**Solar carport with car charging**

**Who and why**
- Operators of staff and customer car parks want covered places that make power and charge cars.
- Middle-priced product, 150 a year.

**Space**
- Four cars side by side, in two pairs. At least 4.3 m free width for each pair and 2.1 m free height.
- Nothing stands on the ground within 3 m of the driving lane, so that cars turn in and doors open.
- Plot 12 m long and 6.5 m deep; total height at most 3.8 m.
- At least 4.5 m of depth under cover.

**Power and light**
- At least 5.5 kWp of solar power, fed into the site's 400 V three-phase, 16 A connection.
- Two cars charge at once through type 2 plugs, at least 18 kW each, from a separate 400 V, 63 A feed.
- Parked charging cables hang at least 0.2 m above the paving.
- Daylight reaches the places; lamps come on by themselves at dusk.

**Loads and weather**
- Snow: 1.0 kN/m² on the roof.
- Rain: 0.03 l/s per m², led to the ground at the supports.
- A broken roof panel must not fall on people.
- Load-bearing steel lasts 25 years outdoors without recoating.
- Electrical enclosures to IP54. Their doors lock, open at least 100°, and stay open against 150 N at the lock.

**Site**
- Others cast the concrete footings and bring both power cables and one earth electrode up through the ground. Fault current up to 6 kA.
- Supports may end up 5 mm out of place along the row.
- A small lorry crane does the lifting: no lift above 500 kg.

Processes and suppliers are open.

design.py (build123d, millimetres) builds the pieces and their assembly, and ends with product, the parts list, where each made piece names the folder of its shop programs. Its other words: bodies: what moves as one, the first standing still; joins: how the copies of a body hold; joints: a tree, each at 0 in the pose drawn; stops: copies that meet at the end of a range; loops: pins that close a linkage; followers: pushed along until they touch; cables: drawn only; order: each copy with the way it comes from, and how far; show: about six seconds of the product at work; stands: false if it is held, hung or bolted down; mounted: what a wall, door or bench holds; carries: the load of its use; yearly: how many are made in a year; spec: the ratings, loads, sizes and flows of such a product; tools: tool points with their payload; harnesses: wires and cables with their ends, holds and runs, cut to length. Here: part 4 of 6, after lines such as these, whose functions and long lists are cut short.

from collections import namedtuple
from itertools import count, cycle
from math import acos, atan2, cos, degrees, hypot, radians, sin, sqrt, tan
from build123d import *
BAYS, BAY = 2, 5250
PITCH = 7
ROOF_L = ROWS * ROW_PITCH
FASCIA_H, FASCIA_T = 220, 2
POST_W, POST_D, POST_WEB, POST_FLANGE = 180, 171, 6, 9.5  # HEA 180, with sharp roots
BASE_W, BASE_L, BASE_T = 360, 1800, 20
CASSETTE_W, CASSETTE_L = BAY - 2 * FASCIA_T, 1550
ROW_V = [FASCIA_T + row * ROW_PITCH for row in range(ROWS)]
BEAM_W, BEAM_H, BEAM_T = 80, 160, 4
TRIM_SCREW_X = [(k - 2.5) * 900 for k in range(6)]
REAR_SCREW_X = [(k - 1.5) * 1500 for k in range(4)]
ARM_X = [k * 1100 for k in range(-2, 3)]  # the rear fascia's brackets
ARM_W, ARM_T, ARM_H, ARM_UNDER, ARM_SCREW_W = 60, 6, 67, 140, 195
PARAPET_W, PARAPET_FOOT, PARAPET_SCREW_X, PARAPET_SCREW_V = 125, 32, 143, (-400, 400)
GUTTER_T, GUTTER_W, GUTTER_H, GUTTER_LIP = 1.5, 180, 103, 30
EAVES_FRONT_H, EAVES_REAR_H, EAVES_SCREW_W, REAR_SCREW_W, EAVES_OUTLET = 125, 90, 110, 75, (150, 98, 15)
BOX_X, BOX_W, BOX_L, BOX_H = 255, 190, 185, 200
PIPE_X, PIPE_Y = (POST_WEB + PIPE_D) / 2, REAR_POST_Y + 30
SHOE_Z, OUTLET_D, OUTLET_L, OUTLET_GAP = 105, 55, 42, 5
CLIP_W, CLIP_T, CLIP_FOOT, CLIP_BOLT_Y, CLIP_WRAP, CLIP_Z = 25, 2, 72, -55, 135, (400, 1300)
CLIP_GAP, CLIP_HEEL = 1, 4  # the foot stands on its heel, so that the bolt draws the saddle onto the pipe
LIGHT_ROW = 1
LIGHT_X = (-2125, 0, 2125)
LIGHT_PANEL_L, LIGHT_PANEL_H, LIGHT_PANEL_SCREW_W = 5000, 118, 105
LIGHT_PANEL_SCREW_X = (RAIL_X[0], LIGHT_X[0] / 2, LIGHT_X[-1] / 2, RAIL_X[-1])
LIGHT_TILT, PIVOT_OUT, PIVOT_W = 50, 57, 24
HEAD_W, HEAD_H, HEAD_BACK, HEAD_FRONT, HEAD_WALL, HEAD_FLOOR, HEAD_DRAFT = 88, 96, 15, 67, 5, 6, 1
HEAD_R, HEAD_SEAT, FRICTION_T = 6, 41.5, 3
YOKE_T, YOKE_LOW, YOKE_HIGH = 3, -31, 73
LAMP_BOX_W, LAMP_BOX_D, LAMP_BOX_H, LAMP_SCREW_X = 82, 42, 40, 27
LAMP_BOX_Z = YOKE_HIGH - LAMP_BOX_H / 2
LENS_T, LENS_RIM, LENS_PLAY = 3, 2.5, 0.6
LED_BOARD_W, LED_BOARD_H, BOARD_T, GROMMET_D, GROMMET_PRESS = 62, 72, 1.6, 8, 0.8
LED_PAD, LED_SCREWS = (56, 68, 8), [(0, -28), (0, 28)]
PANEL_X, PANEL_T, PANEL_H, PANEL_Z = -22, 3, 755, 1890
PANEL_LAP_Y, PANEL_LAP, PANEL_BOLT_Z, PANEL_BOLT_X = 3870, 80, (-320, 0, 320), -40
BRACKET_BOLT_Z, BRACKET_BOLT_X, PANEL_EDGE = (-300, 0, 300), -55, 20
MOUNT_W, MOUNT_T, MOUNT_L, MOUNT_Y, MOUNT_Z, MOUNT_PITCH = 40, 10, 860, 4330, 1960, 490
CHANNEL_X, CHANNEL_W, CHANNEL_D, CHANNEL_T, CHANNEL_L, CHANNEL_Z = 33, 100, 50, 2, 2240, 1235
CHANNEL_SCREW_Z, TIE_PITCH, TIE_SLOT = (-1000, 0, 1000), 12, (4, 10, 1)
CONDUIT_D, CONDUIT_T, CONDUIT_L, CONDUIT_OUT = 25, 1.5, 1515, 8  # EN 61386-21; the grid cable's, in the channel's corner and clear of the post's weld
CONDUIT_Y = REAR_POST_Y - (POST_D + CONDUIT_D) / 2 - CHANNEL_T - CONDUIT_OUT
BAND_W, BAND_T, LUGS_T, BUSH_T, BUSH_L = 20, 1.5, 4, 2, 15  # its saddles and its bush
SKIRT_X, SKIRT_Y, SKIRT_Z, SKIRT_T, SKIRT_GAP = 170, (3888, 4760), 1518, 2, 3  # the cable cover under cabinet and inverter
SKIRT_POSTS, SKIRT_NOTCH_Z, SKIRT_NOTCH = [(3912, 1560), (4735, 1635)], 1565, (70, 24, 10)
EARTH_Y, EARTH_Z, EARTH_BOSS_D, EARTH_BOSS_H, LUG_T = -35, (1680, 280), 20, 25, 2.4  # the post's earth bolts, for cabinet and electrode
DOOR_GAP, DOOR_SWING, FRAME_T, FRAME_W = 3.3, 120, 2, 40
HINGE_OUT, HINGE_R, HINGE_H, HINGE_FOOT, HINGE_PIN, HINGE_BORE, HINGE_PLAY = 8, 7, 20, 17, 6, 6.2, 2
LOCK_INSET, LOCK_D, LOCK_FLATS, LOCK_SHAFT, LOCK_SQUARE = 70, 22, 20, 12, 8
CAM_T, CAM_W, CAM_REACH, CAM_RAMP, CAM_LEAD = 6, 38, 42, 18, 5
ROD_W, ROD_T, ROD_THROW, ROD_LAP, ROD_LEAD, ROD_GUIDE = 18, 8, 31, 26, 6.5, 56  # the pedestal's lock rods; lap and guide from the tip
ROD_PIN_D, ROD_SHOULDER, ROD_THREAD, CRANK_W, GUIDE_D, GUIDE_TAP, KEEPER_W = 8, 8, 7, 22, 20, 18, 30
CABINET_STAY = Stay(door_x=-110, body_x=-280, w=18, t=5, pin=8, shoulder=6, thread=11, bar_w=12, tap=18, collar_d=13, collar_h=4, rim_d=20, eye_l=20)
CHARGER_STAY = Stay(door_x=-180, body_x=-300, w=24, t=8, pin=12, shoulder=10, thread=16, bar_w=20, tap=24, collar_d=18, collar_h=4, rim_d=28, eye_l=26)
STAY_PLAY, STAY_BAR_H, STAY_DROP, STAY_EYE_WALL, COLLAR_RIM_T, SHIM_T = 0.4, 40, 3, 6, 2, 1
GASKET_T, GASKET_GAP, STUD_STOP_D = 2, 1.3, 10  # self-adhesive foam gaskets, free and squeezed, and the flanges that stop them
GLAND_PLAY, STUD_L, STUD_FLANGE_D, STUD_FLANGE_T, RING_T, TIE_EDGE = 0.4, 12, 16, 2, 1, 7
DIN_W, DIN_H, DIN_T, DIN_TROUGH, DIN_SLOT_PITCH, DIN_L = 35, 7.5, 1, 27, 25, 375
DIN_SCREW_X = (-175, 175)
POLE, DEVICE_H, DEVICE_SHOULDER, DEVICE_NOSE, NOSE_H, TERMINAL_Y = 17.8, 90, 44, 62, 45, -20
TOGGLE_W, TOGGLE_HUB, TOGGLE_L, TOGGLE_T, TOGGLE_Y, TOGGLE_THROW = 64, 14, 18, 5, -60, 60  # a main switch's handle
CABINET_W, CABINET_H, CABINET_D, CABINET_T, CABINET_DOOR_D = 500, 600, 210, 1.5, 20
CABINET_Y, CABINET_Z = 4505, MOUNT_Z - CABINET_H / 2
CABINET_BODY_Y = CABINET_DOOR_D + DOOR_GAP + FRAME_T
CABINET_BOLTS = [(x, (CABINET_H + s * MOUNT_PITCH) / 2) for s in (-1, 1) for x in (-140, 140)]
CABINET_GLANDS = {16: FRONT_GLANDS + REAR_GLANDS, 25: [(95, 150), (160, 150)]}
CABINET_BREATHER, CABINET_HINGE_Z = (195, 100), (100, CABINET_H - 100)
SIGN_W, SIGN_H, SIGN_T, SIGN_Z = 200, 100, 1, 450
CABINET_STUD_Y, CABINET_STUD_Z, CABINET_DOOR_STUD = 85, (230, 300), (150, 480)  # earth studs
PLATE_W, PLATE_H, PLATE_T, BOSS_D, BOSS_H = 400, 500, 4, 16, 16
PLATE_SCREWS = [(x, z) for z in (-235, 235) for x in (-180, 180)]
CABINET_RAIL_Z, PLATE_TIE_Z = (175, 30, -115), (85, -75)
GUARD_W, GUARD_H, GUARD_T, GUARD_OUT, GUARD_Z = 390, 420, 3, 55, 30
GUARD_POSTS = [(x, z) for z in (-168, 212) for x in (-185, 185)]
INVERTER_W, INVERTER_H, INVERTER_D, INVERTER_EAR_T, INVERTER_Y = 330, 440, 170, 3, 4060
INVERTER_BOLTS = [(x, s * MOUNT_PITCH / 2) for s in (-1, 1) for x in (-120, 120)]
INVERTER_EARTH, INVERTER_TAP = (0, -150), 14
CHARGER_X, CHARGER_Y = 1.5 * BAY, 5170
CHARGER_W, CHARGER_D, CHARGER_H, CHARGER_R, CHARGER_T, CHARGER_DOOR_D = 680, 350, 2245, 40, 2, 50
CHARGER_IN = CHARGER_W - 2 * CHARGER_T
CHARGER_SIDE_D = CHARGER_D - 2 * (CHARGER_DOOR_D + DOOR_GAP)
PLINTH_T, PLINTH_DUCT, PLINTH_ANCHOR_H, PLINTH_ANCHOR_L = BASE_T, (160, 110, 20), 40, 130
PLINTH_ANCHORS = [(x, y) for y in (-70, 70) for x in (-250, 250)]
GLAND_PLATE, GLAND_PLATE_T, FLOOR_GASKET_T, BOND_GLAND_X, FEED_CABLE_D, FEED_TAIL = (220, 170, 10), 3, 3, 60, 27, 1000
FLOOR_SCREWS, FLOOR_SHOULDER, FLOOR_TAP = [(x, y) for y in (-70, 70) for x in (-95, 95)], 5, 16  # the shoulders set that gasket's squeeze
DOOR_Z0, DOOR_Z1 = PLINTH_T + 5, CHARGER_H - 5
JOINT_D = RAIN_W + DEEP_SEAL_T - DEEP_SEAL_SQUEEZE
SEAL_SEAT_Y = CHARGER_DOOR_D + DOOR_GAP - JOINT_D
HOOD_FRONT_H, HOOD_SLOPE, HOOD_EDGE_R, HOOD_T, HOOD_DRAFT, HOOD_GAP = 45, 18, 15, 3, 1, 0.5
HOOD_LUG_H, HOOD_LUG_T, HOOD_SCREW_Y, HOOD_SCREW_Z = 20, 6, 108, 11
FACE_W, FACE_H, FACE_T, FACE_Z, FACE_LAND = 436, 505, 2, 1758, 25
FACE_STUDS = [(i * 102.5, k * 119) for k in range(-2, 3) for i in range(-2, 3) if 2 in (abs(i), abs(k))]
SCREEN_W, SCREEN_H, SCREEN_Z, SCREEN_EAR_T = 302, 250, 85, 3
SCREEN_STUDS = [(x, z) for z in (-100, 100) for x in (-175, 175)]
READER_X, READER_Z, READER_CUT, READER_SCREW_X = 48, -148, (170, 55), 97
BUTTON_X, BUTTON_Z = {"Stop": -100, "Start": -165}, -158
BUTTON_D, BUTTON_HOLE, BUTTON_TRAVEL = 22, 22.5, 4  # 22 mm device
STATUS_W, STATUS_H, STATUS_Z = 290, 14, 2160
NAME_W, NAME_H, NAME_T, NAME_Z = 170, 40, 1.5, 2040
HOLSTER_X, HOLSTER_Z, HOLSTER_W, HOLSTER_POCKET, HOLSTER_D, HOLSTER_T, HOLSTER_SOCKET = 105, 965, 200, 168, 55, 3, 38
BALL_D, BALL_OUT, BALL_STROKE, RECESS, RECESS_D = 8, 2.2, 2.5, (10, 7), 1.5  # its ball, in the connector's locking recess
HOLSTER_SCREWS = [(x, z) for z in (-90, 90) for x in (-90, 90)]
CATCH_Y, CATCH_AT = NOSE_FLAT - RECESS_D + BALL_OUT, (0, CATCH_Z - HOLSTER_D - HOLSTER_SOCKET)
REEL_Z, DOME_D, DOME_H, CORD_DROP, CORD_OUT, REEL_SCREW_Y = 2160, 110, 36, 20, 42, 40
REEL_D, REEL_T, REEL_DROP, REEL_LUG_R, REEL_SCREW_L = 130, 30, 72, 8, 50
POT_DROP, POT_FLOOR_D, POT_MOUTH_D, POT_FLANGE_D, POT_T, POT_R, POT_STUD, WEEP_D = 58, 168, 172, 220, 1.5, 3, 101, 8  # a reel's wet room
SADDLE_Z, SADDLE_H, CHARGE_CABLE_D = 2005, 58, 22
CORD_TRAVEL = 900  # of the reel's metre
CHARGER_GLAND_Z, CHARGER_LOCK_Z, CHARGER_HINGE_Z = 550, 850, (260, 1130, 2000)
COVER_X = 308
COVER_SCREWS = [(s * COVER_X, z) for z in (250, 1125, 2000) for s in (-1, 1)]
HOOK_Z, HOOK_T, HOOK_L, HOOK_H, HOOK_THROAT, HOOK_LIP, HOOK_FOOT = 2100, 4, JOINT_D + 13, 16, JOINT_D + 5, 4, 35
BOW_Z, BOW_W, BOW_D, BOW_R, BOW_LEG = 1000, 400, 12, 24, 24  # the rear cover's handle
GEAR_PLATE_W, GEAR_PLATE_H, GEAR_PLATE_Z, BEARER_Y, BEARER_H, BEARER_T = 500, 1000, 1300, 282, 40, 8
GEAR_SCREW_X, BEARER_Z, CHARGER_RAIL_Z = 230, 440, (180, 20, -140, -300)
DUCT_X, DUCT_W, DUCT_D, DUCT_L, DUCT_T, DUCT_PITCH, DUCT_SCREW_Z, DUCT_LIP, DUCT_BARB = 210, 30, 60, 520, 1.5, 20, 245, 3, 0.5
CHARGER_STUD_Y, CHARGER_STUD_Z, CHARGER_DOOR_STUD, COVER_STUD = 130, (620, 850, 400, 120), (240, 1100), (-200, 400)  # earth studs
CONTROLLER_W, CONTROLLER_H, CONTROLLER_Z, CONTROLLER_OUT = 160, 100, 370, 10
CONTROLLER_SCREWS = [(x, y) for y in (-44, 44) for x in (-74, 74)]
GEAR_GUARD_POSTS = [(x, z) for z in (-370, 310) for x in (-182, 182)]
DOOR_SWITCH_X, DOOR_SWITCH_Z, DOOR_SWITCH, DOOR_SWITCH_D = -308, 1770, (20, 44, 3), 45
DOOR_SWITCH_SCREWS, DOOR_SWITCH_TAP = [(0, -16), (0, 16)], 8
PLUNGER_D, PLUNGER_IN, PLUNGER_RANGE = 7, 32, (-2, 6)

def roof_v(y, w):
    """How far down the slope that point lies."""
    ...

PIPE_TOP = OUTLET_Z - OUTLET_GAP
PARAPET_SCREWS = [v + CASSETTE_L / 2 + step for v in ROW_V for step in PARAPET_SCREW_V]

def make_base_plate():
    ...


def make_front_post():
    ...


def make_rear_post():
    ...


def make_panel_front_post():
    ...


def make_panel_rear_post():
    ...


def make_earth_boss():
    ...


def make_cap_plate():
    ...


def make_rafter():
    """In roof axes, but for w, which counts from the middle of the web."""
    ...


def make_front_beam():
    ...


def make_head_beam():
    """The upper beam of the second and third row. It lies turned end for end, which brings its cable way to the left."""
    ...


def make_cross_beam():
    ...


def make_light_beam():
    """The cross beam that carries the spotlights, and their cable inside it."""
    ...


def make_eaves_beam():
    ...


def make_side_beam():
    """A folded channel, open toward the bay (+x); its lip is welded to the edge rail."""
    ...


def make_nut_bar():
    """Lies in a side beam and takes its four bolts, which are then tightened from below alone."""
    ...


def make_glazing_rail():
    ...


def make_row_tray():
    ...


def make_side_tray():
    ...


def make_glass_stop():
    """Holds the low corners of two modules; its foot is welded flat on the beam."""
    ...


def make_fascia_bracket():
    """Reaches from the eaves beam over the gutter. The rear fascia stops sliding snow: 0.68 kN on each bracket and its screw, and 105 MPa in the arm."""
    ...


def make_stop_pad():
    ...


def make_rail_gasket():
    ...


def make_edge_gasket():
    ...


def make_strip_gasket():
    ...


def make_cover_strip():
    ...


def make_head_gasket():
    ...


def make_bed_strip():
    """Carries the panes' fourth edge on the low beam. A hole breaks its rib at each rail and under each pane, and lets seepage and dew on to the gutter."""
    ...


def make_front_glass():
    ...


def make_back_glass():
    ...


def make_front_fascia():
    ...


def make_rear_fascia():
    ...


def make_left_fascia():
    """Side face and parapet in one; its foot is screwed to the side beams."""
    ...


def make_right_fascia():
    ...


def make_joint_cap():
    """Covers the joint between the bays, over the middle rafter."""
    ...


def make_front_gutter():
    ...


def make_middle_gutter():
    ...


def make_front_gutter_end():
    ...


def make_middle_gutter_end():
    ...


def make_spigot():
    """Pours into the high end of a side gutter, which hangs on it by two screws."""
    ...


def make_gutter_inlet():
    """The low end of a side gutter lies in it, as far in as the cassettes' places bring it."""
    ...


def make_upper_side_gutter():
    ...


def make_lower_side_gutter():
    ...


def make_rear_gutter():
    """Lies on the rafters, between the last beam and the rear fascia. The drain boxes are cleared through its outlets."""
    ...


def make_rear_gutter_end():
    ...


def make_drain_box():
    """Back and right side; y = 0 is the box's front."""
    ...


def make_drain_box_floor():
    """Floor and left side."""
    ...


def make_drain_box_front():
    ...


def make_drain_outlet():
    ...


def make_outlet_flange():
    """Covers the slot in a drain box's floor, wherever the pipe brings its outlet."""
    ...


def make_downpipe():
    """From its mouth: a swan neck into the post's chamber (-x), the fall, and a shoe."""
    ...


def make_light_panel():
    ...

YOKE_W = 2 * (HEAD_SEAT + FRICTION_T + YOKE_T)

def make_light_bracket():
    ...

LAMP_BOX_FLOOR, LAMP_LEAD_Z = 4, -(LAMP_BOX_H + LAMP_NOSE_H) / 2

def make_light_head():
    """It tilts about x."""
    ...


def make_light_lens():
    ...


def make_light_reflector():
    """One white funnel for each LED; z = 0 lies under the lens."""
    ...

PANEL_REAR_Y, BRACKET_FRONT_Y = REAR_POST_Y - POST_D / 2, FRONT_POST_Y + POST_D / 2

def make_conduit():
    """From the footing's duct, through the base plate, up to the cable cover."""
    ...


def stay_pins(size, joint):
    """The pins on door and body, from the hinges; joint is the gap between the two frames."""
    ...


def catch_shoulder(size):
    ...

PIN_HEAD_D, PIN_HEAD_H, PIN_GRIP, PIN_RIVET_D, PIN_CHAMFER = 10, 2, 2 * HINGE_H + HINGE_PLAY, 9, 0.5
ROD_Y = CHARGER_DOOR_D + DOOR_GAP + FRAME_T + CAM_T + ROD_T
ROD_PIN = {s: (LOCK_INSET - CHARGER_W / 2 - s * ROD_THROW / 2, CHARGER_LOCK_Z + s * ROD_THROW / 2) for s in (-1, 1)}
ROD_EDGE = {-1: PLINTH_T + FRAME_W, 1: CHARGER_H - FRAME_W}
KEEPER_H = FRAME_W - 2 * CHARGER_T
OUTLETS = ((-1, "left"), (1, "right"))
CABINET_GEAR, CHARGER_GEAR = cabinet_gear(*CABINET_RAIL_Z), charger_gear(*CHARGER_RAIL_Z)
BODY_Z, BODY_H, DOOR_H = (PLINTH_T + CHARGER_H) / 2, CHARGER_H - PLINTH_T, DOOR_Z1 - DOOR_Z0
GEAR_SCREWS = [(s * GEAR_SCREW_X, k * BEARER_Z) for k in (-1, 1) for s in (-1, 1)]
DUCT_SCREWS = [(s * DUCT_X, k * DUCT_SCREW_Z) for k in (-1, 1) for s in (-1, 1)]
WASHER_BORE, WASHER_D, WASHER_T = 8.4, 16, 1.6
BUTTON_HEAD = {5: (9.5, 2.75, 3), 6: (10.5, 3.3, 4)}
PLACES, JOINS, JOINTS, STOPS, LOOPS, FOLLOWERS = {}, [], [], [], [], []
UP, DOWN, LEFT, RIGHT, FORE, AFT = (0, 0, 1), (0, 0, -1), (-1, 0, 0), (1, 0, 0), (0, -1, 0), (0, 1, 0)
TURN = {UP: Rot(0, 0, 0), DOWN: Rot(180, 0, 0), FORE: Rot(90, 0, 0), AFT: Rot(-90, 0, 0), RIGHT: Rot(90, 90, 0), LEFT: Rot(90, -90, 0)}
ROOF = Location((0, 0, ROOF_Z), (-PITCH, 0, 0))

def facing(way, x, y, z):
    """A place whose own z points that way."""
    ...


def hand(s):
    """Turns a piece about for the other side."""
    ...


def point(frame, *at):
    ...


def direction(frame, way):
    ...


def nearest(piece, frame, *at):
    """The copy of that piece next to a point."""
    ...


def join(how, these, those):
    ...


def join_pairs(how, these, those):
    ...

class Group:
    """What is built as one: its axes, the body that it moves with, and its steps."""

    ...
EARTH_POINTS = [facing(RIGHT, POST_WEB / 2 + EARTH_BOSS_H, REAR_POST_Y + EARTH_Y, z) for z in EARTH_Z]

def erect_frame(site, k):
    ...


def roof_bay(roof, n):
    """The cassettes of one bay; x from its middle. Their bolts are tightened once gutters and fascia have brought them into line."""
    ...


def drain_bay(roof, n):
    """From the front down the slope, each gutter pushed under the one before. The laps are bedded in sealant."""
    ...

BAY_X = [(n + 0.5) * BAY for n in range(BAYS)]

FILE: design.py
def clad_roof(roof):
    for piece, x, feet in (("Left fascia", 0, [1]), ("Joint cap", BAY, [-1, 1]), ("Right fascia", BAYS * BAY, [-1])):
        roof.put(piece, Pos(x, 0, 0), travel=250)
        roof.put("Trim screw", *[Pos(x + s * PARAPET_SCREW_X, v, BEAM_H + FASCIA_T) for s in feet for v in PARAPET_SCREWS])
    roof.put("Front fascia", *[Pos(x, 0, 0) for x in BAY_X], way=FORE, travel=100)
    roof.put("Trim screw", *[facing(DOWN, x + dx, FASCIA_T + BEAM_W / 2, -FASCIA_T) for x in BAY_X for dx in TRIM_SCREW_X])


def close_eaves(roof):
    roof.put("Rear fascia", *[Pos(x, ROOF_L, 0) * hand(-1) for x in BAY_X], way=AFT, travel=100)
    roof.put("Trim screw", *[facing(AFT, x + dx, ROOF_L, ARM_SCREW_W) for x in BAY_X for dx in ARM_X])
    roof.put("Sheet screw", *[facing(AFT, x + dx, ROOF_L, REAR_SCREW_W) for x in BAY_X for dx in REAR_SCREW_X])


def drained_sides(k):
    return [s for s in (-1, 1) if 0 <= k + s <= BAYS]


def hang_downpipes(site, k):
    """One on each side of the post that has a bay. Their clips share the bolts through the web."""
    here = site.within(Pos(k * BAY, PIPE_Y, 0))
    sides = drained_sides(k)
    for s in sides:
        pipe = here.put("Downpipe", hand(s) * facing(FORE, BOX_X, 0, PIPE_TOP), way=(s, 0, 0), travel=300)
        join("clamp", here.put("Pipe clip", *[Pos(s * PIPE_X, 0, z) * Rot(0, 90 - 90 * s, 0) for z in CLIP_Z], way=(s, 0, 0), travel=120), pipe)
    foot = CLIP_GAP + CLIP_T
    right = POST_WEB / 2 + foot * (1 in sides)
    here.bolts(8, POST_WEB + foot * len(sides), [facing(RIGHT, right, CLIP_BOLT_Y, z) for z in CLIP_Z])


def set_outlets(roof, k):
    """Each is dropped through the rear gutter into its pipe where that stands, and its flange bedded in sealant on the box's floor."""
    floor, lift = GUTTER_T - BOX_H, Vector(0, 0, OUTLET_L + OUTLET_GAP).rotate(Axis.X, PITCH)
    for s in drained_sides(k):
        outlet = Group(f"{'left' if s < 0 else 'right'} outlet of frame {k + 1}", roof.frame * Pos(k * BAY + s * BOX_X, roof_v(PIPE_Y, floor), floor))
        flange = outlet.put("Outlet flange", Pos())
        join("weld", outlet.put("Drain outlet", Rot(PITCH, 0, 0), way=DOWN), flange)
        join("glue", flange, [nearest("Drain box floor", outlet.frame, 0, 0, 0)])
        roof.lead_in(outlet, tuple(lift), (0, 0, BOX_H + EAVES_REAR_H), (0, 200, 0))


# The head tilts up until its back meets the terminal box, and down until its side meets the bracket.
BOX_EDGE = (PIVOT_OUT - YOKE_T - LAMP_BOX_D, YOKE_HIGH - LAMP_BOX_H)
YOKE_EDGE = (-YOKE_LOW, PIVOT_OUT - YOKE_T)
TILT_RANGE = [round(degrees(atan2(BOX_EDGE[1], BOX_EDGE[0]) - acos(HEAD_BACK / hypot(*BOX_EDGE))) - LIGHT_TILT + 0.5),
              round(degrees(atan2(YOKE_EDGE[1], YOKE_EDGE[0]) + acos(HEAD_H / 2 / hypot(*YOKE_EDGE))) - LIGHT_TILT)]


def fit_spotlight(here, n):
    yoke = here.put("Light bracket", Pos(), way=FORE)
    box = here.put("Light terminal box", Pos(0, PIVOT_OUT - YOKE_T, LAMP_BOX_Z), way=FORE, travel=80)
    join("glue", box, yoke)  # a bead of silicone seals its chamber
    here.put("Trim screw", *[facing(FORE, s * LAMP_SCREW_X, PIVOT_OUT - YOKE_T - LAMP_BOX_FLOOR, LAMP_BOX_Z) for s in (-1, 1)])
    head = Group(f"spotlight {n}", here.frame * Rot(90 + LIGHT_TILT, 0, 0), f"spotlight {n}")
    cup, floor = head.put("Light head", Pos()), HEAD_FLOOR - HEAD_BACK
    join("press", head.put("Light grommet", facing(DOWN, 0, 0, -HEAD_BACK)), cup)
    join("glue", head.put("LED board", Pos(0, 0, floor), travel=90), cup)  # thermal adhesive film insulates the copper fields on its back
    head.put("Screw M3x6", *[Pos(x, y, floor + BOARD_T) for x, y in LED_SCREWS], travel=90)  # thread locker holds and seals them, and is no join here
    reflector, lens = (head.put(piece, Pos(0, 0, HEAD_FRONT - LENS_T), travel=90) for piece in ("Light reflector", "Light lens"))
    join("glue", cup + lens, reflector)  # both rims are bedded in silicone
    pads = [head.put("Friction washer", facing(way, way[0] * HEAD_SEAT, 0, 0))[0] for way in (LEFT, RIGHT)]
    join("glue", pads, cup)  # they stay on the head as it slides into its bracket
    here.fit(head, direction(Rot(90 + LIGHT_TILT, 0, 0), UP), 120)
    for way in (LEFT, RIGHT):
        here.put("Pivot screw", facing(way, way[0] * YOKE_W / 2, 0, 0), travel=30, body=head.body)  # locked and sealed in the same way
    JOINTS.append({"name": f"tilt {n}", "type": "hinge", "on": "frame", "moves": head.body, "at": point(here.frame, 0, 0, 0), "axis": RIGHT,
                   "range": TILT_RANGE, "holds_by": [pads[0], *yoke]})
    STOPS.extend({"joint": f"tilt {n}", "at": end, "between": cup + meets} for end, meets in zip(TILT_RANGE, (box, yoke)))


def light_bay(roof, n):
    """The cables are drawn in first, by a tape from one draw hole to the next, and their ends led out through the bare holes beside these.
    Grommets, panel and brackets are then threaded over the ends."""
    face = ROW_V[LIGHT_ROW] + CASSETTE_L - BEAM_W - FASCIA_T
    for x in LIGHT_X:
        grommet = "End grommet" if (n, x) == (BAYS - 1, LIGHT_X[-1]) else "Lamp grommet"
        join("snap", roof.put(grommet, facing(FORE, x, face + FASCIA_T, PIVOT_W + LAMP_BOX_Z)), [f"Light beam-{n + 1}"])
    roof.put("Light panel", Pos(0, face, 0), way=FORE, then=(0, 0, -250))
    roof.put("Trim screw", *[facing(FORE, x, face, LIGHT_PANEL_SCREW_W) for x in LIGHT_PANEL_SCREW_X])
    for k, x in enumerate(LIGHT_X):
        fit_spotlight(roof.within(Pos(x, face - PIVOT_OUT, PIVOT_W)), n * len(LIGHT_X) + k + 1)


class Doorway:
    """Hinges on the right, a quarter-turn lock on the left and a stay above. The leaves are tacked on in pairs, on one mandrel, with the door shimmed in its place."""

    def __init__(self, name, width, door_d, door_top, hinge_z, lock_z, stay, joint):
        self.name, self.width, self.door_d, self.lock_z, self.stay = name, width, door_d, lock_z, stay
        self.pin, pins = (width / 2 + HINGE_OUT, door_d + DOOR_GAP / 2), stay_pins(stay, joint)
        self.on_door, self.on_body = (Pos(*self.pin, door_top - FRAME_W - STAY_DROP) * Pos(pin) for pin in pins)
        self.hinge_z, self.leaves, self.stay_way = hinge_z, [], (pins[1] - pins[0]).normalized()

    def stay_bar(self, body, way):
        return body.put(f"{self.name} stay bar", self.on_body, way=way, travel=250)

    def stay_block(self, door):
        return door.put(f"{self.name} stay block", self.on_door * hand(-1), way=AFT)

    def weld_to_body(self, body, wall):
        self.leaves = body.put("Hinge leaf", *[Pos(*self.pin, z - HINGE_H / 2) for z in self.hinge_z], way=RIGHT)
        join("weld", self.leaves, wall)

    def weld_to_door(self, door, skin):
        join("weld", door.put("Hinge leaf", *[facing(DOWN, *self.pin, z + HINGE_H / 2) for z in self.hinge_z], way=RIGHT), skin)

    def fit_lock(self, door, skin_t):
        lock = f"{self.name.lower()} lock"
        here = door.within(facing(FORE, LOCK_INSET - self.width / 2, 0, self.lock_z))
        unit = here.step(here.place(f"{self.name} lock", Pos()) + here.place(f"{self.name} lock knob", Pos(), body=lock), UP, 80)
        here.put("Lock nut M22", facing(DOWN, 0, 0, -skin_t), travel=80)
        JOINTS.append({"name": door.body, "type": "hinge", "on": "frame", "moves": door.body, "at": point(door.frame, *self.pin, self.hinge_z[0]), "axis": UP,
                       "range": [0, DOOR_SWING], "after": {lock: 90}, "holds_by": "hand"})
        JOINTS.append({"name": lock, "type": "hinge", "on": door.body, "moves": lock, "at": point(here.frame, 0, 0, 0), "axis": direction(here.frame, UP),
                       "range": [0, 90], "holds_by": unit})

    def fit_cam(self, here, crank=False):
        """It goes on with the door open"""
        lock = f"{self.name.lower()} lock"
        seat = here.within(facing(AFT, LOCK_INSET - self.width / 2, self.door_d + DOOR_GAP + FRAME_T, self.lock_z))
        seat.put("Lock cam", Pos(), travel=25, body=lock)
        if crank:
            seat.put("Rod crank", Pos(0, 0, CAM_T), travel=25, body=lock)
        seat.put("Cam screw", Pos(0, 0, CAM_T + crank * ROD_T), travel=25, body=lock)

    def hang(self, here, door, stay_piece, collar, catch_screw, stay_screw, shim=None):
        size, way = self.stay, self.stay_way
        link, screw = f"{self.name.lower()} stay", facing(DOWN, 0, 0, -size.shoulder)
        stay = here.put(stay_piece, self.on_door * Pos(0, 0, -size.shoulder) * Rot(0, 0, degrees(atan2(way.Y, way.X))), way=RIGHT, travel=20, then=(0, -200, 0), body=link)
        here.put(collar, self.on_body * Pos(0, 0, -size.shoulder - size.collar_h), way=DOWN, travel=25, then=(0, -100, 0))
        catch = here.put(catch_screw, self.on_body * facing(DOWN, 0, 0, -catch_shoulder(size)), travel=catch_shoulder(size) + size.thread + 9, then=(0, -100, 0))
        STOPS.append({"joint": door.body, "at": DOOR_SWING, "between": stay + catch})
        JOINTS.append({"name": link, "type": "hinge", "on": door.body, "moves": link, "at": point(here.frame * self.on_door * screw, 0, 0, -size.t / 2), "axis": UP})
        LOOPS.append({"between": [link, "frame"], "type": "slot", "at": point(here.frame * self.on_body * screw, 0, 0, -size.t / 2), "axis": UP,
                      "along": direction(here.frame, way)})
        if shim:
            here.put(shim, self.on_door * Pos(0, 0, size.t - size.shoulder), way=FORE, body=link)
        here.fit(door, FORE, 200)
        join_pairs("stake", here.put("Hinge pin", *[Pos(*self.pin, z - HINGE_H + PIN_GRIP) for z in self.hinge_z]), self.leaves)
        here.put(stay_screw, self.on_door * screw, travel=size.shoulder + size.thread + 9, body=door.body)  # it goes in with the door open


# By device: its handle, the pivot's depth, the handle's turn when it is on, and the axis and angle to off
HANDLES = {"DC isolator": ("Isolator handle", -DEVICE_NOSE, Rot(), FORE, 90),
           "Main switch": ("Main toggle", TOGGLE_Y, Rot(-TOGGLE_THROW / 2, 0, 0), RIGHT, TOGGLE_THROW)}


def fill_rails(plate, enclosure, heights, gear):
    """plate: the group of a mounting plate whose face is y = 0."""
    rails = plate.put("DIN rail", *[Pos(0, -DIN_H, z) for z in heights], way=FORE)
    plate.put("Screw M4x8", *[facing(FORE, x, -DIN_T, z) for z in heights for x in DIN_SCREW_X])
    for tag, (name, x, z) in gear.items():
        device = plate.place(name, Pos(x, -DIN_H, z))
        join("snap", device, [rails[heights.index(z)]])
        if name in HANDLES:
            (handle, y, on, axis, throw), body = HANDLES[name], f"{enclosure} {tag}"
            device = device + plate.place(handle, Pos(x, y - DIN_H, z) * on, body=body)
            JOINTS.append({"name": body, "type": "hinge", "on": "frame", "moves": body, "at": point(plate.frame, x, y - DIN_H, z),
                           "axis": direction(plate.frame, axis), "range": [0, throw], "holds_by": device})
        plate.step(device, FORE, 100)


def fit_guard(inside, piece, posts, travel):
    inside.put("Guard pillar", *[facing(FORE, x, 0, z) for x, z in posts], travel=travel)
    inside.put(piece, Pos(0, -GUARD_OUT, 0), way=FORE, travel=travel - GUARD_OUT)
    inside.put("Screw M4x8", *[facing(FORE, x, -GUARD_OUT - GUARD_T, z) for x, z in posts], travel=travel - GUARD_OUT)


def fit_in_wall(case, piece, size, wall, *spots, then=None):
    """Glands or breathers, with their lock nuts behind the wall."""
    case.put(piece, *spots)
    case.put(f"Lock nut M{size}", *[spot * facing(DOWN, 0, 0, -wall) for spot in spots], then=then)


MOUNT_X = PANEL_X + PANEL_T + MOUNT_T
INVERTER = Pos(MOUNT_X, INVERTER_Y, MOUNT_Z) * Rot(0, 0, 90)


def fit_channel(site):
    """The channel's two lower screws also hold the conduit."""
    site.put("Cable channel", Pos(CHANNEL_X, PANEL_REAR_Y, CHANNEL_Z), way=RIGHT, travel=120)
    conduit = Group("conduit", Pos(0, CONDUIT_Y, 0))
    tube = conduit.put("Conduit", Pos())
    join("clamp", conduit.put("Conduit saddle", *[Pos(0, 0, CHANNEL_Z + z) for z in CHANNEL_SCREW_Z[:-1]], travel=CONDUIT_L), tube)
    join("press", conduit.put("Conduit bush", Pos(0, 0, CONDUIT_L)), tube)
    site.lead_in(conduit, (0, 0, 2 * BASE_T), (0, -2 * CHANNEL_D, 0), (BASE_W, 0, 0))
    site.put("Screw M6x12", *[facing(FORE, CHANNEL_X, PANEL_REAR_Y - CHANNEL_T - LUGS_T * (CHANNEL_Z + z < CONDUIT_L), CHANNEL_Z + z) for z in CHANNEL_SCREW_Z], travel=30)
    site.put("Washer M8", *[spot * Pos(0, 0, LUG_T) for spot in EARTH_POINTS])
    site.put("Bolt M8", *[spot * Pos(0, 0, LUG_T + WASHER_T) for spot in EARTH_POINTS])


def weld_earth_studs(group, wall, *spots):
    """The studs are capped for coating. Each serrated nut leaves room for a ring terminal."""
    join("weld", group.put("Earth stud", *spots, travel=30), wall)
    group.put("Earth nut", *[spot * Pos(0, 0, RING_T) for spot in spots], travel=30)


def fit_panel(site):
    panel = Group("mounting panel")
    sheet = panel.put("Mounting panel", Pos(0, PANEL_LAP_Y, PANEL_Z))
    join("weld", panel.put("Mounting bar", *[Pos(PANEL_X + PANEL_T, MOUNT_Y, MOUNT_Z + s * MOUNT_PITCH / 2) for s in (-1, 1)], way=RIGHT), sheet)
    join("weld", panel.put("Cover post", *[facing(RIGHT, SKIRT_X - SKIRT_T, y, z) for y, z in SKIRT_POSTS]), sheet)
    site.fit(panel, LEFT, 300)
    site.put("Bolt M8", *[facing(FORE, PANEL_BOLT_X, PANEL_REAR_Y - PANEL_T, PANEL_Z + z) for z in PANEL_BOLT_Z])
    site.put("Panel bracket", Pos(0, PANEL_LAP_Y, PANEL_Z), way=LEFT, travel=100)
    site.bolts(8, PANEL_T + POST_FLANGE, [facing(FORE, BRACKET_BOLT_X, BRACKET_FRONT_Y - POST_FLANGE, PANEL_Z + z) for z in BRACKET_BOLT_Z])
    site.bolts(8, 2 * PANEL_T, [facing(LEFT, PANEL_X - PANEL_T, PANEL_LAP_Y, PANEL_Z + z) for z in PANEL_BOLT_Z])
    wall = site.within(INVERTER)
    wall.put("Inverter", Pos(), way=FORE)
    wall.put("Screw M6x12", facing(DOWN, *INVERTER_EARTH, -INVERTER_H / 2 - RING_T))
    for s in (-1, 1):
        wall.put("Bolt M8x12", *[facing(FORE, x, -INVERTER_EAR_T, z) for x, z in INVERTER_BOLTS if z * s > 0], travel=40, then=(0, 0, s * 200))


CABINET = Pos(MOUNT_X + CABINET_D, CABINET_Y, CABINET_Z) * Rot(0, 0, 90)  # its door faces the bay
CABINET_PLATE = CABINET * Pos(0, CABINET_D - CABINET_T - BOSS_H - PLATE_T, CABINET_H / 2)
CHARGER = Pos(CHARGER_X, CHARGER_Y, 0)
CHARGER_PLATE = CHARGER * Pos(0, BEARER_Y - PLATE_T, GEAR_PLATE_Z)
FACE = CHARGER * Pos(0, -GASKET_GAP, FACE_Z)
CABINET_STUDS = [facing(LEFT, CABINET_W / 2 - CABINET_T - STUD_FLANGE_T, CABINET_STUD_Y, z) for z in CABINET_STUD_Z]
CHARGER_STUDS = [facing(LEFT, CHARGER_IN / 2 - STUD_FLANGE_T, CHARGER_STUD_Y, z) for z in CHARGER_STUD_Z]
CABINET_DOOR_EARTH, CHARGER_DOOR_EARTH, COVER_EARTH = (facing(AFT, x, t + STUD_FLANGE_T, z) for (x, z), t in
                                                       ((CABINET_DOOR_STUD, CABINET_T), (CHARGER_DOOR_STUD, CHARGER_T), (COVER_STUD, CHARGER_T)))
COVER = CHARGER * Pos(0, CHARGER_D, 0) * hand(-1)


def fit_cabinet(site):
    here, middle, back = site.within(CABINET), CABINET_H / 2, CABINET_D - CABINET_T
    doorway = Doorway("Cabinet", CABINET_W, CABINET_DOOR_D, CABINET_H, CABINET_HINGE_Z, middle, CABINET_STAY, DOOR_GAP)
    case = Group("cabinet", CABINET)
    shell = case.put("Cabinet shell", Pos())
    join("weld", case.put("Plate boss", *[facing(FORE, x, back, middle + z) for x, z in PLATE_SCREWS], travel=200), shell)
    weld_earth_studs(case, shell, *CABINET_STUDS)
    bar = doorway.stay_bar(case, FORE)
    ends = case.put("Cabinet floor", Pos(), way=DOWN) + case.put("Cabinet top", Pos(0, 0, CABINET_H - CABINET_T))
    join("weld", bar + ends, shell)
    join("weld", case.put("Cabinet frame", Pos(0, CABINET_BODY_Y - FRAME_T, middle), way=FORE), shell + ends + bar)
    doorway.weld_to_body(case, shell)
    for size, spots in CABINET_GLANDS.items():
        fit_in_wall(case, f"Gland M{size}", size, CABINET_T, *[facing(DOWN, x, y, 0) for x, y in spots], then=(0, -CABINET_D, 0))
    fit_in_wall(case, "Breather", 16, CABINET_T, facing(DOWN, *CABINET_BREATHER, 0), then=(0, -CABINET_D, 0))
    here.fit(case, FORE, 150)
    here.put("Sealing washer", *[facing(FORE, x, back, z) for x, z in CABINET_BOLTS], travel=220)
    here.put("Bolt M8x12", *[facing(FORE, x, back - WASHER_T, z) for x, z in CABINET_BOLTS], travel=220)

    plate = Group("cabinet plate", CABINET_PLATE)
    plate.put("Cabinet plate", Pos())
    fill_rails(plate, "cabinet", CABINET_RAIL_Z, CABINET_GEAR)
    inside = site.within(CABINET_PLATE)
    inside.fit(plate, FORE, 220)
    inside.put("Screw M6x12", *[facing(FORE, x, 0, z) for x, z in PLATE_SCREWS], travel=220)
    fit_guard(inside, "Touch guard", GUARD_POSTS, 220)

    door = Group("cabinet door", CABINET, "cabinet door")
    skin = door.put("Cabinet door", Pos(0, 0, middle))
    weld_earth_studs(door, skin, CABINET_DOOR_EARTH)
    block = doorway.stay_block(door)
    frame = door.put("Cabinet frame", Pos(0, CABINET_DOOR_D - FRAME_T, middle), way=AFT)
    join("weld", frame + block, skin)
    join("weld", block, frame)
    doorway.weld_to_door(door, skin)
    join("glue", door.put("Cabinet seal", Pos(0, CABINET_DOOR_D, middle), way=AFT), frame)
    doorway.fit_lock(door, CABINET_T)
    join("glue", door.put("Warning sign", Pos(0, 0, SIGN_Z), way=FORE), skin)
    doorway.hang(here, door, "Door stay", "Stay collar", "Catch screw", "Stay screw")
    doorway.fit_cam(here)


def cover_cables(site):
    site.put("Cable cover", Pos(), way=RIGHT, travel=250)
    site.put("Screw M6x12", *[facing(RIGHT, SKIRT_X, y, z) for y, z in SKIRT_POSTS])


def weld_charger_leaf(leaf, piece, doorway=None):
    """The door or the rear cover: skin, caps and frame, then the seal. The frame is clamped flat, stitched in, and its seam sealed."""
    skin = leaf.put(piece, Pos())
    caps = leaf.put("Door cap", Pos(0, 0, DOOR_Z0), Pos(0, 0, DOOR_Z1 - CHARGER_T), way=AFT)
    block = doorway.stay_block(leaf) if doorway else []
    frame = leaf.put("Charger door frame", Pos(0, SEAL_SEAT_Y - FRAME_T, BODY_Z), way=AFT)
    join("weld", caps + block + frame, skin)
    join("weld", caps + block, frame)
    if doorway:
        doorway.weld_to_door(leaf, skin)
        weld_earth_studs(leaf, skin, CHARGER_DOOR_EARTH)
        join("weld", leaf.put("Rod guide", *map(rod_guide, ROD_PIN)), skin)
    else:
        weld_earth_studs(leaf, skin, COVER_EARTH)
        join("weld", leaf.put("Cover boss", *[facing(AFT, x, SEAL_SEAT_Y, z) for x, z in COVER_SCREWS]), frame)
        join("weld", leaf.put("Cover hook", *[Pos(s * COVER_X, SEAL_SEAT_Y, HOOK_Z) for s in (-1, 1)], way=AFT), frame)
        join("weld", leaf.put("Cover handle", Pos(-BOW_W / 2, 0, BOW_Z), way=FORE), skin)
    join("glue", leaf.put("Charger seal", Pos(0, SEAL_SEAT_Y, BODY_Z), way=AFT), frame)
    return skin


def build_control_panel(door):
    panel = Group("control panel", FACE, door.body)
    sheet = panel.put("Control panel", Pos())
    screen = [(x, SCREEN_Z + z) for x, z in SCREEN_STUDS]
    join("weld", panel.put("Weld stud M6", *[facing(AFT, x, STUD_L, z) for x, z in FACE_STUDS + screen]), sheet)
    join("glue", panel.put("Display gasket", Pos(0, GASKET_T, SCREEN_Z), way=AFT), sheet)
    panel.put("Display", Pos(0, GASKET_GAP, SCREEN_Z), way=AFT)
    panel.put("Nut M6", *[facing(AFT, x, GASKET_GAP + SCREEN_EAR_T, z) for x, z in screen])
    join("glue", panel.put("Reader gasket", Pos(READER_X, -FACE_T, READER_Z), way=FORE), sheet)
    panel.put("Card reader", Pos(READER_X, -FACE_T - GASKET_GAP, READER_Z), way=FORE)
    panel.put("Screw M4x8", *[facing(AFT, READER_X + s * READER_SCREW_X, 0, READER_Z) for s in (-1, 1)])
    for name, x in BUTTON_X.items():
        spot, body = facing(FORE, x, -FACE_T, BUTTON_Z), f"{name.lower()} button"
        unit = panel.step(panel.place(f"{name} switch", spot) + panel.place(f"{name} button", spot, body=body), FORE, 60)
        panel.put("Lock nut M22", facing(AFT, x, 0, BUTTON_Z))
        JOINTS.append({"name": body, "type": "slide", "on": door.body, "moves": body, "at": point(panel.frame * spot, 0, 0, 0), "axis": AFT,
                       "range": [0, BUTTON_TRAVEL], "holds_by": unit})
    return panel


def charger_wall(s):
    """Axes on the outer face of the left (-1) or right (1) wall, with x outward."""
    return Pos(s * CHARGER_W / 2, CHARGER_D / 2, 0) * hand(s)


def parked(s):
    """Where a connector sits in its holster."""
    return facing(FORE, s * HOLSTER_X, HOLSTER_D + HOLSTER_SOCKET - GASKET_GAP, HOLSTER_Z)


DOOR_SWITCH_SEAT = facing(FORE, DOOR_SWITCH_X, CHARGER_DOOR_D + DOOR_GAP + FRAME_T, DOOR_SWITCH_Z)


def fit_door_switch(case):
    """Its plunger springs out as the door opens, and breaks the contactors' coil circuit."""
    here = case.within(DOOR_SWITCH_SEAT)
    here.step(here.place("Door switch", Pos()) + here.place("Door plunger", Pos(), body="door switch"), DOWN, 60, (300, 0, 300))
    here.put("Screw M3x6", *[Pos(x, y, FRAME_T) for x, y in DOOR_SWITCH_SCREWS])
    JOINTS.append({"name": "door switch", "type": "slide", "on": "frame", "moves": "door switch", "at": point(here.frame, 0, 0, 0), "axis": FORE, "range": PLUNGER_RANGE})


def rod_guide(s):
    return facing(AFT, ROD_PIN[s][0], ROD_Y, ROD_EDGE[s] + s * (ROD_LAP - ROD_GUIDE))


def fit_rods(here, door):
    """With the cam they hold the door at three points. They go in with the door open"""
    head, lock = Pos(0, 0, ROD_SHOULDER), "charger lock"
    for s, piece in ((1, "Upper rod"), (-1, "Lower rod")):
        (x, z), rod = ROD_PIN[s], piece.lower()
        pin = facing(AFT, x, ROD_Y, z)
        here.put(piece, pin * Rot(0, 0, -90 * s), travel=2 * ROD_T, body=rod)
        here.put("Rod screw", pin * head, travel=25, body=lock)
        here.put("Rod screw", rod_guide(s) * head, travel=25, body=door)
        JOINTS.append({"name": rod, "type": "hinge", "on": lock, "moves": rod, "at": point(here.frame * pin, 0, 0, ROD_T / 2), "axis": AFT})
        LOOPS.append({"between": [rod, door], "type": "slot", "at": point(here.frame * rod_guide(s), 0, 0, ROD_T / 2), "axis": AFT, "along": UP})


def fit_catch(here, door, name):
    """It is screwed in until its ball springs into the parked connector's locking recess."""
    spot, body = facing(FORE, 0, CATCH_Y, CATCH_AT[1]), f"{name} catch"
    _, ball = here.step(here.place("Holster catch", spot, body=door) + here.place("Catch ball", spot, body=body), AFT, 40)
    JOINTS.append({"name": body, "type": "slide", "on": door, "moves": body, "at": point(here.frame * spot, 0, 0, 0), "axis": DOWN,
                   "range": [-BALL_OUT, round(BALL_STROKE - BALL_OUT, 1)]})
    return ball


def fit_reel(wall, sheet):
    """Two screws pass through pot, reel and wall into the cord's outlet. The reel and the stud's flange set the gasket's squeeze."""
    dome = wall.put("Cord outlet", facing(RIGHT, 0, 0, REEL_Z))
    join("glue", sheet + wall.put("Cord eyelet", facing(RIGHT, DOME_H, 0, REEL_Z - CORD_DROP)), dome)  # both are bedded in sealant
    middle, back = REEL_Z - POT_DROP, -CHARGER_T - REEL_T
    join("glue", wall.put("Reel gasket", facing(LEFT, -CHARGER_T, 0, middle)), sheet)
    wall.put("Cord reel", facing(LEFT, -CHARGER_T, 0, REEL_Z))
    wall.put("Reel pot", facing(RIGHT, back, 0, middle), way=LEFT, then=(0, CHARGER_D, -POT_FLANGE_D))
    wall.put("Reel screw", *[facing(LEFT, back - POT_T, k * REEL_SCREW_Y, REEL_Z) for k in (-1, 1)])
    wall.put("Nut M6", facing(LEFT, -CHARGER_T - GASKET_GAP - POT_T, 0, middle - POT_STUD))

def fit_gland_plate(here, base):
    """Feed and earthing conductor are drawn up through the open hand hole; the plate and its glands are then slid down over them."""
    floor = here.within(Pos(0, CHARGER_D / 2, PLINTH_T))
    join("glue", floor.put("Floor gasket", TURN[AFT], way=UP, travel=FEED_TAIL), base)
    plate = Group("gland plate", floor.frame * Pos(0, 0, FLOOR_SHOULDER))
    plate.put("Gland plate", Pos(0, 0, -GLAND_PLATE_T))
    for size, x in ((40, 0), (16, BOND_GLAND_X)):
        fit_in_wall(plate, f"Gland M{size}", size, GLAND_PLATE_T, Pos(x, 0, 0))
    floor.fit(plate, UP, FEED_TAIL)
    floor.put("Floor screw", *[Pos(x, y, FLOOR_SHOULDER) for x, y in FLOOR_SCREWS])


def fit_charger(site):
    here, lean = site.within(CHARGER), tan(radians(HOOD_DRAFT))
    doorway = Doorway("Charger", CHARGER_W, CHARGER_DOOR_D, DOOR_Z1, CHARGER_HINGE_Z, CHARGER_LOCK_Z, CHARGER_STAY, JOINT_D)
    case = Group("charger body", CHARGER)
    base = case.put("Charger base", Pos(0, CHARGER_D / 2, 0))
    walls = case.put("Charger side", charger_wall(-1), charger_wall(1))
    join("weld", base + case.put("Plate bearer", *[Pos(0, BEARER_Y, GEAR_PLATE_Z + s * BEARER_Z) for s in (-1, 1)], way=AFT), walls)
    weld_earth_studs(case, walls[1:], *CHARGER_STUDS)
    for s, sheet in zip((-1, 1), walls):
        join("weld", case.put("Weld stud M6", charger_wall(s) * facing(LEFT, -CHARGER_T - STUD_L, 0, REEL_Z - POT_DROP - POT_STUD)), [sheet])
    lid = case.put("Charger top", Pos(0, CHARGER_D / 2, CHARGER_H))
    ledges = [charger_wall(s) * Pos(-HOOD_T - HOOD_LUG_H * lean, 0, CHARGER_H) for s in (-1, 1)]
    bars, eyes = case.put("Hood lug", *ledges), case.put("Lifting lug", *[ledge * Pos(-HOOD_LUG_T, 0, 0) for ledge in ledges])
    join("weld", walls + bars + eyes, lid)
    join_pairs("weld", eyes, bars)
    front_frame = case.put("Charger frame", Pos(0, (CHARGER_D - CHARGER_SIDE_D) / 2, BODY_Z), way=FORE)
    tie = doorway.stay_bar(case, AFT)
    join("weld", case.put("Rod keeper", *[Pos(x, ROD_Y, ROD_EDGE[s] + s * KEEPER_H / 2) for s, (x, _) in ROD_PIN.items()], way=AFT, travel=250), front_frame)
    frames = front_frame + case.put("Charger frame", Pos(0, (CHARGER_D + CHARGER_SIDE_D) / 2, BODY_Z) * hand(-1), way=AFT)
    join("weld", frames, walls + base + lid + tie)
    for s, frame in zip((-1, 1), frames):  # stitched on, and the seam sealed
        join("weld", case.put("Rain channel", Pos(0, (CHARGER_D + s * CHARGER_SIDE_D) / 2, BODY_Z) * hand(-s), way=(0, s, 0)), [frame])
    doorway.weld_to_body(case, walls[1:])
    fit_in_wall(case, "Breather", 16, CHARGER_T, Pos(0, CHARGER_D / 2, CHARGER_H), then=(0, -CHARGER_D, 0))
    fit_door_switch(case)
    for s, sheet in zip((-1, 1), walls):
        wall = case.within(charger_wall(s))
        fit_reel(wall, [sheet])
        fit_in_wall(wall, "Gland M32", 32, CHARGER_T, facing(RIGHT, 0, 0, CHARGER_GLAND_Z))
    here.fit(case, UP, 50)
    here.put("Anchor M12", *[Pos(x, CHARGER_D / 2 + y, PLINTH_T) for x, y in PLINTH_ANCHORS], travel=PLINTH_ANCHOR_L)
    fit_gland_plate(here, base)
    here.put("Charger hood", Pos(0, CHARGER_D / 2, CHARGER_H), travel=100)
    hood_screws = [facing(RIGHT, (BUTTON_HEAD[5][0] / 2 - HOOD_SCREW_Z) * lean, k * HOOD_SCREW_Y, CHARGER_H + HOOD_SCREW_Z) for k in (-1, 1)]
    for s in (-1, 1):
        here.within(charger_wall(s)).put("Screw M5x12", *hood_screws)

    cover = Group("charger cover", COVER)
    weld_charger_leaf(cover, "Charger cover")
    here.fit(cover, UP, HOOK_LIP + 0.5, (0, 60, 0))
    for s in (-1, 1):
        here.put("Screw M5x12", *[facing(FORE, x, (CHARGER_D + CHARGER_SIDE_D) / 2 - FRAME_T, z) for x, z in COVER_SCREWS if x * s > 0], then=(-s * 150, -CHARGER_D, 0))

    plate = Group("charger plate", CHARGER_PLATE)
    plate.put("Charger plate", Pos())
    fill_rails(plate, "charger", CHARGER_RAIL_Z, CHARGER_GEAR)
    ducts = plate.put("Wiring duct", *[Pos(s * DUCT_X, 0, 0) for s, _ in OUTLETS], way=FORE)
    plate.put("Screw M4x8", *[facing(FORE, x, -DUCT_T, z) for x, z in DUCT_SCREWS], travel=80)
    board = plate.within(facing(FORE, 0, 0, CONTROLLER_Z))
    board.put("Board pillar", *[Pos(x, y, 0) for x, y in CONTROLLER_SCREWS])
    board.put("Charge controller", Pos(0, 0, CONTROLLER_OUT))
    board.put("Screw M3x6", *[Pos(x, y, CONTROLLER_OUT + BOARD_T) for x, y in CONTROLLER_SCREWS])
    join_pairs("snap", plate.put("Duct cover", *[Pos(s * DUCT_X, -DUCT_D, 0) for s, _ in OUTLETS], way=FORE), ducts)
    inside = site.within(CHARGER_PLATE)
    inside.fit(plate, FORE, 300)
    inside.put("Screw M6x12", *[facing(FORE, x, 0, z) for x, z in GEAR_SCREWS], travel=300)
    fit_guard(inside, "Charger guard", GEAR_GUARD_POSTS, 300)

    door = Group("charger door", CHARGER, "charger door")
    skin = weld_charger_leaf(door, "Charger door", doorway)
    doorway.fit_lock(door, CHARGER_T)
    join("glue", door.put("Panel gasket", Pos(0, 0, FACE_Z), way=FORE), skin)
    door.fit(build_control_panel(door), FORE, 80)
    door.put("Nut M6", *[facing(AFT, x, CHARGER_T, FACE_Z + z) for x, z in FACE_STUDS])
    join("glue", door.put("Status light", Pos(0, CHARGER_T, STATUS_Z), way=AFT), skin)
    join("glue", door.put("Name plate", Pos(0, 0, NAME_Z), way=FORE), skin)
    holsters = [facing(FORE, s * HOLSTER_X, -GASKET_GAP, HOLSTER_Z) for s in (-1, 1)]
    join("glue", door.put("Holster gasket", *[Pos(s * HOLSTER_X, 0, HOLSTER_Z) for s in (-1, 1)], way=FORE), skin)
    door.put("Holster", *holsters, travel=120)
    door.put("Holster screw", *[spot * Pos(x, y, HOLSTER_T) for spot in holsters for x, y in HOLSTER_SCREWS])
    door.put("Nut M5", *[spot * facing(DOWN, x, y, -GASKET_GAP - CHARGER_T) for spot in holsters for x, y in HOLSTER_SCREWS])
    doorway.hang(here, door, "Charger stay", "Charger stay collar", "Charger catch screw", "Charger stay screw", "Stay shim")
    doorway.fit_cam(here, crank=True)
    fit_rods(here, door.body)

    for (s, name), spot in zip(OUTLETS, holsters):
        plug = here.put("Connector", parked(s), travel=120, body=f"{name} connector")
        ball = fit_catch(here.within(spot), door.body, name)
        FOLLOWERS.append({"joint": f"{name} catch", "between": [ball, *plug], "toward": 1})
        here.put("Cable saddle", charger_wall(s) * Pos(CORD_OUT, 0, SADDLE_Z), way=(s, 0, 0), body=f"{name} saddle")
        JOINTS.append({"name": f"{name} connector", "type": "slide", "on": door.body, "moves": f"{name} connector", "at": point(CHARGER * parked(s), 0, 0, 0),
                       "axis": FORE, "range": [0, 120], "comes_out": True, "holds_by": [ball, *plug]})  # about 50 N pull it past the ball
        JOINTS.append({"name": f"{name} cord", "type": "cord", "on": "frame", "moves": f"{name} saddle", "at": cord_exit(s), "axis": DOWN, "range": [0, CORD_TRAVEL],
                       "holds_by": "hand"})  # the reel's spring and ratchet hold it


def cord_exit(s):
    return point(CHARGER * charger_wall(s), CORD_OUT, 0, REEL_Z - CORD_DROP)


def erect():
    site = Group("carport")
    roof = site.within(ROOF)
    bays = [roof.within(Pos(x, 0, 0)) for x in BAY_X]
    for k in range(BAYS + 1):
        erect_frame(site, k)
    fit_channel(site)
    for trade in (roof_bay, light_bay, drain_bay):
        for n, bay in enumerate(bays):
            trade(bay, n)
    clad_roof(roof)
    for k in range(BAYS + 1):
        hang_downpipes(site, k)
        set_outlets(roof, k)
    close_eaves(roof)
    fit_panel(site)
    fit_cabinet(site)
    cover_cables(site)
    fit_charger(site)
    return site.steps


ORDER = erect()


def copies(piece, shape):
    return [place * shape for place in PLACES[piece]]


if __name__ == "__main__":
    assembly = Compound(children=[
        *copies("Base plate", make_base_plate()),  # Base plate
        *copies("Panel front post", make_panel_front_post()),  # Panel front post
        *copies("Panel rear post", make_panel_rear_post()),  # Panel rear post
        *copies("Front post", make_front_post()),  # Front post
        *copies("Rear post", make_rear_post()),  # Rear post
        *copies("Cap plate", make_cap_plate()),  # Cap plate
        *copies("Earth boss", make_earth_boss()),  # Earth boss
        *copies("Conduit", make_conduit()),  # Conduit
        *copies("Rafter", make_rafter()),  # Rafter
        *copies("Front beam", make_front_beam()),  # Front beam
        *copies("Head beam", make_head_beam()),  # Head beam
        *copies("Cross beam", make_cross_beam()),  # Cross beam
        *copies("Light beam", make_light_beam()),  # Light beam
        *copies("Eaves beam", make_eaves_beam()),  # Eaves beam
        *copies("Side beam", make_side_beam()),  # Side beam
        *copies("Nut bar", make_nut_bar()),  # Nut bar
        *copies("Glazing rail", make_glazing_rail()),  # Glazing rail
        *copies("Row tray", make_row_tray()),  # Row tray
        *copies("Side tray", make_side_tray()),  # Side tray
        *copies("Glass stop", make_glass_stop()),  # Glass stop
        *copies("Fascia bracket", make_fascia_bracket()),  # Fascia bracket
        *copies("Stop pad", make_stop_pad()),  # Stop pad
        *copies("Rail gasket", make_rail_gasket()),  # Rail gasket
        *copies("Edge gasket", make_edge_gasket()),  # Edge gasket
        *copies("Head gasket", make_head_gasket()),  # Head gasket
        *copies("Bed strip", make_bed_strip()),  # Bed strip
        *copies("Strip gasket", make_strip_gasket()),  # Strip gasket
        *copies("Cover strip", make_cover_strip()),  # Cover strip
        *copies("Back glass", make_back_glass()),  # Back glass
        *copies("Front glass", make_front_glass()),  # Front glass
        *copies("Front fascia", make_front_fascia()),  # Front fascia
        *copies("Rear fascia", make_rear_fascia()),  # Rear fascia
        *copies("Left fascia", make_left_fascia()),  # Left fascia
        *copies("Right fascia", make_right_fascia()),  # Right fascia
        *copies("Joint cap", make_joint_cap()),  # Joint cap
        *copies("Front gutter", make_front_gutter()),  # Front gutter
        *copies("Middle gutter", make_middle_gutter()),  # Middle gutter
        *copies("Front gutter end", make_front_gutter_end()),  # Front gutter end
        *copies("Middle gutter end", make_middle_gutter_end()),  # Middle gutter end
        *copies("Gutter inlet", make_gutter_inlet()),  # Gutter inlet
        *copies("Spigot", make_spigot()),  # Spigot
        *copies("Upper side gutter", make_upper_side_gutter()),  # Upper side gutter
        *copies("Lower side gutter", make_lower_side_gutter()),  # Lower side gutter
        *copies("Rear gutter", make_rear_gutter()),  # Rear gutter
        *copies("Rear gutter end", make_rear_gutter_end()),  # Rear gutter end
        *copies("Drain box", make_drain_box()),  # Drain box
        *copies("Drain box floor", make_drain_box_floor()),  # Drain box floor
        *copies("Drain box front", make_drain_box_front()),  # Drain box front
        *copies("Drain outlet", make_drain_outlet()),  # Drain outlet
        *copies("Outlet flange", make_outlet_flange()),  # Outlet flange
        *copies("Downpipe", make_downpipe()),  # Downpipe
        *copies("Light panel", make_light_panel()),  # Light panel
        *copies("Light bracket", make_light_bracket()),  # Light bracket
        *copies("Light head", make_light_head()),  # Light head
        *copies("Light reflector", make_light_reflector()),  # Light reflector
        *copies("Light lens", make_light_lens()),  # Light lens
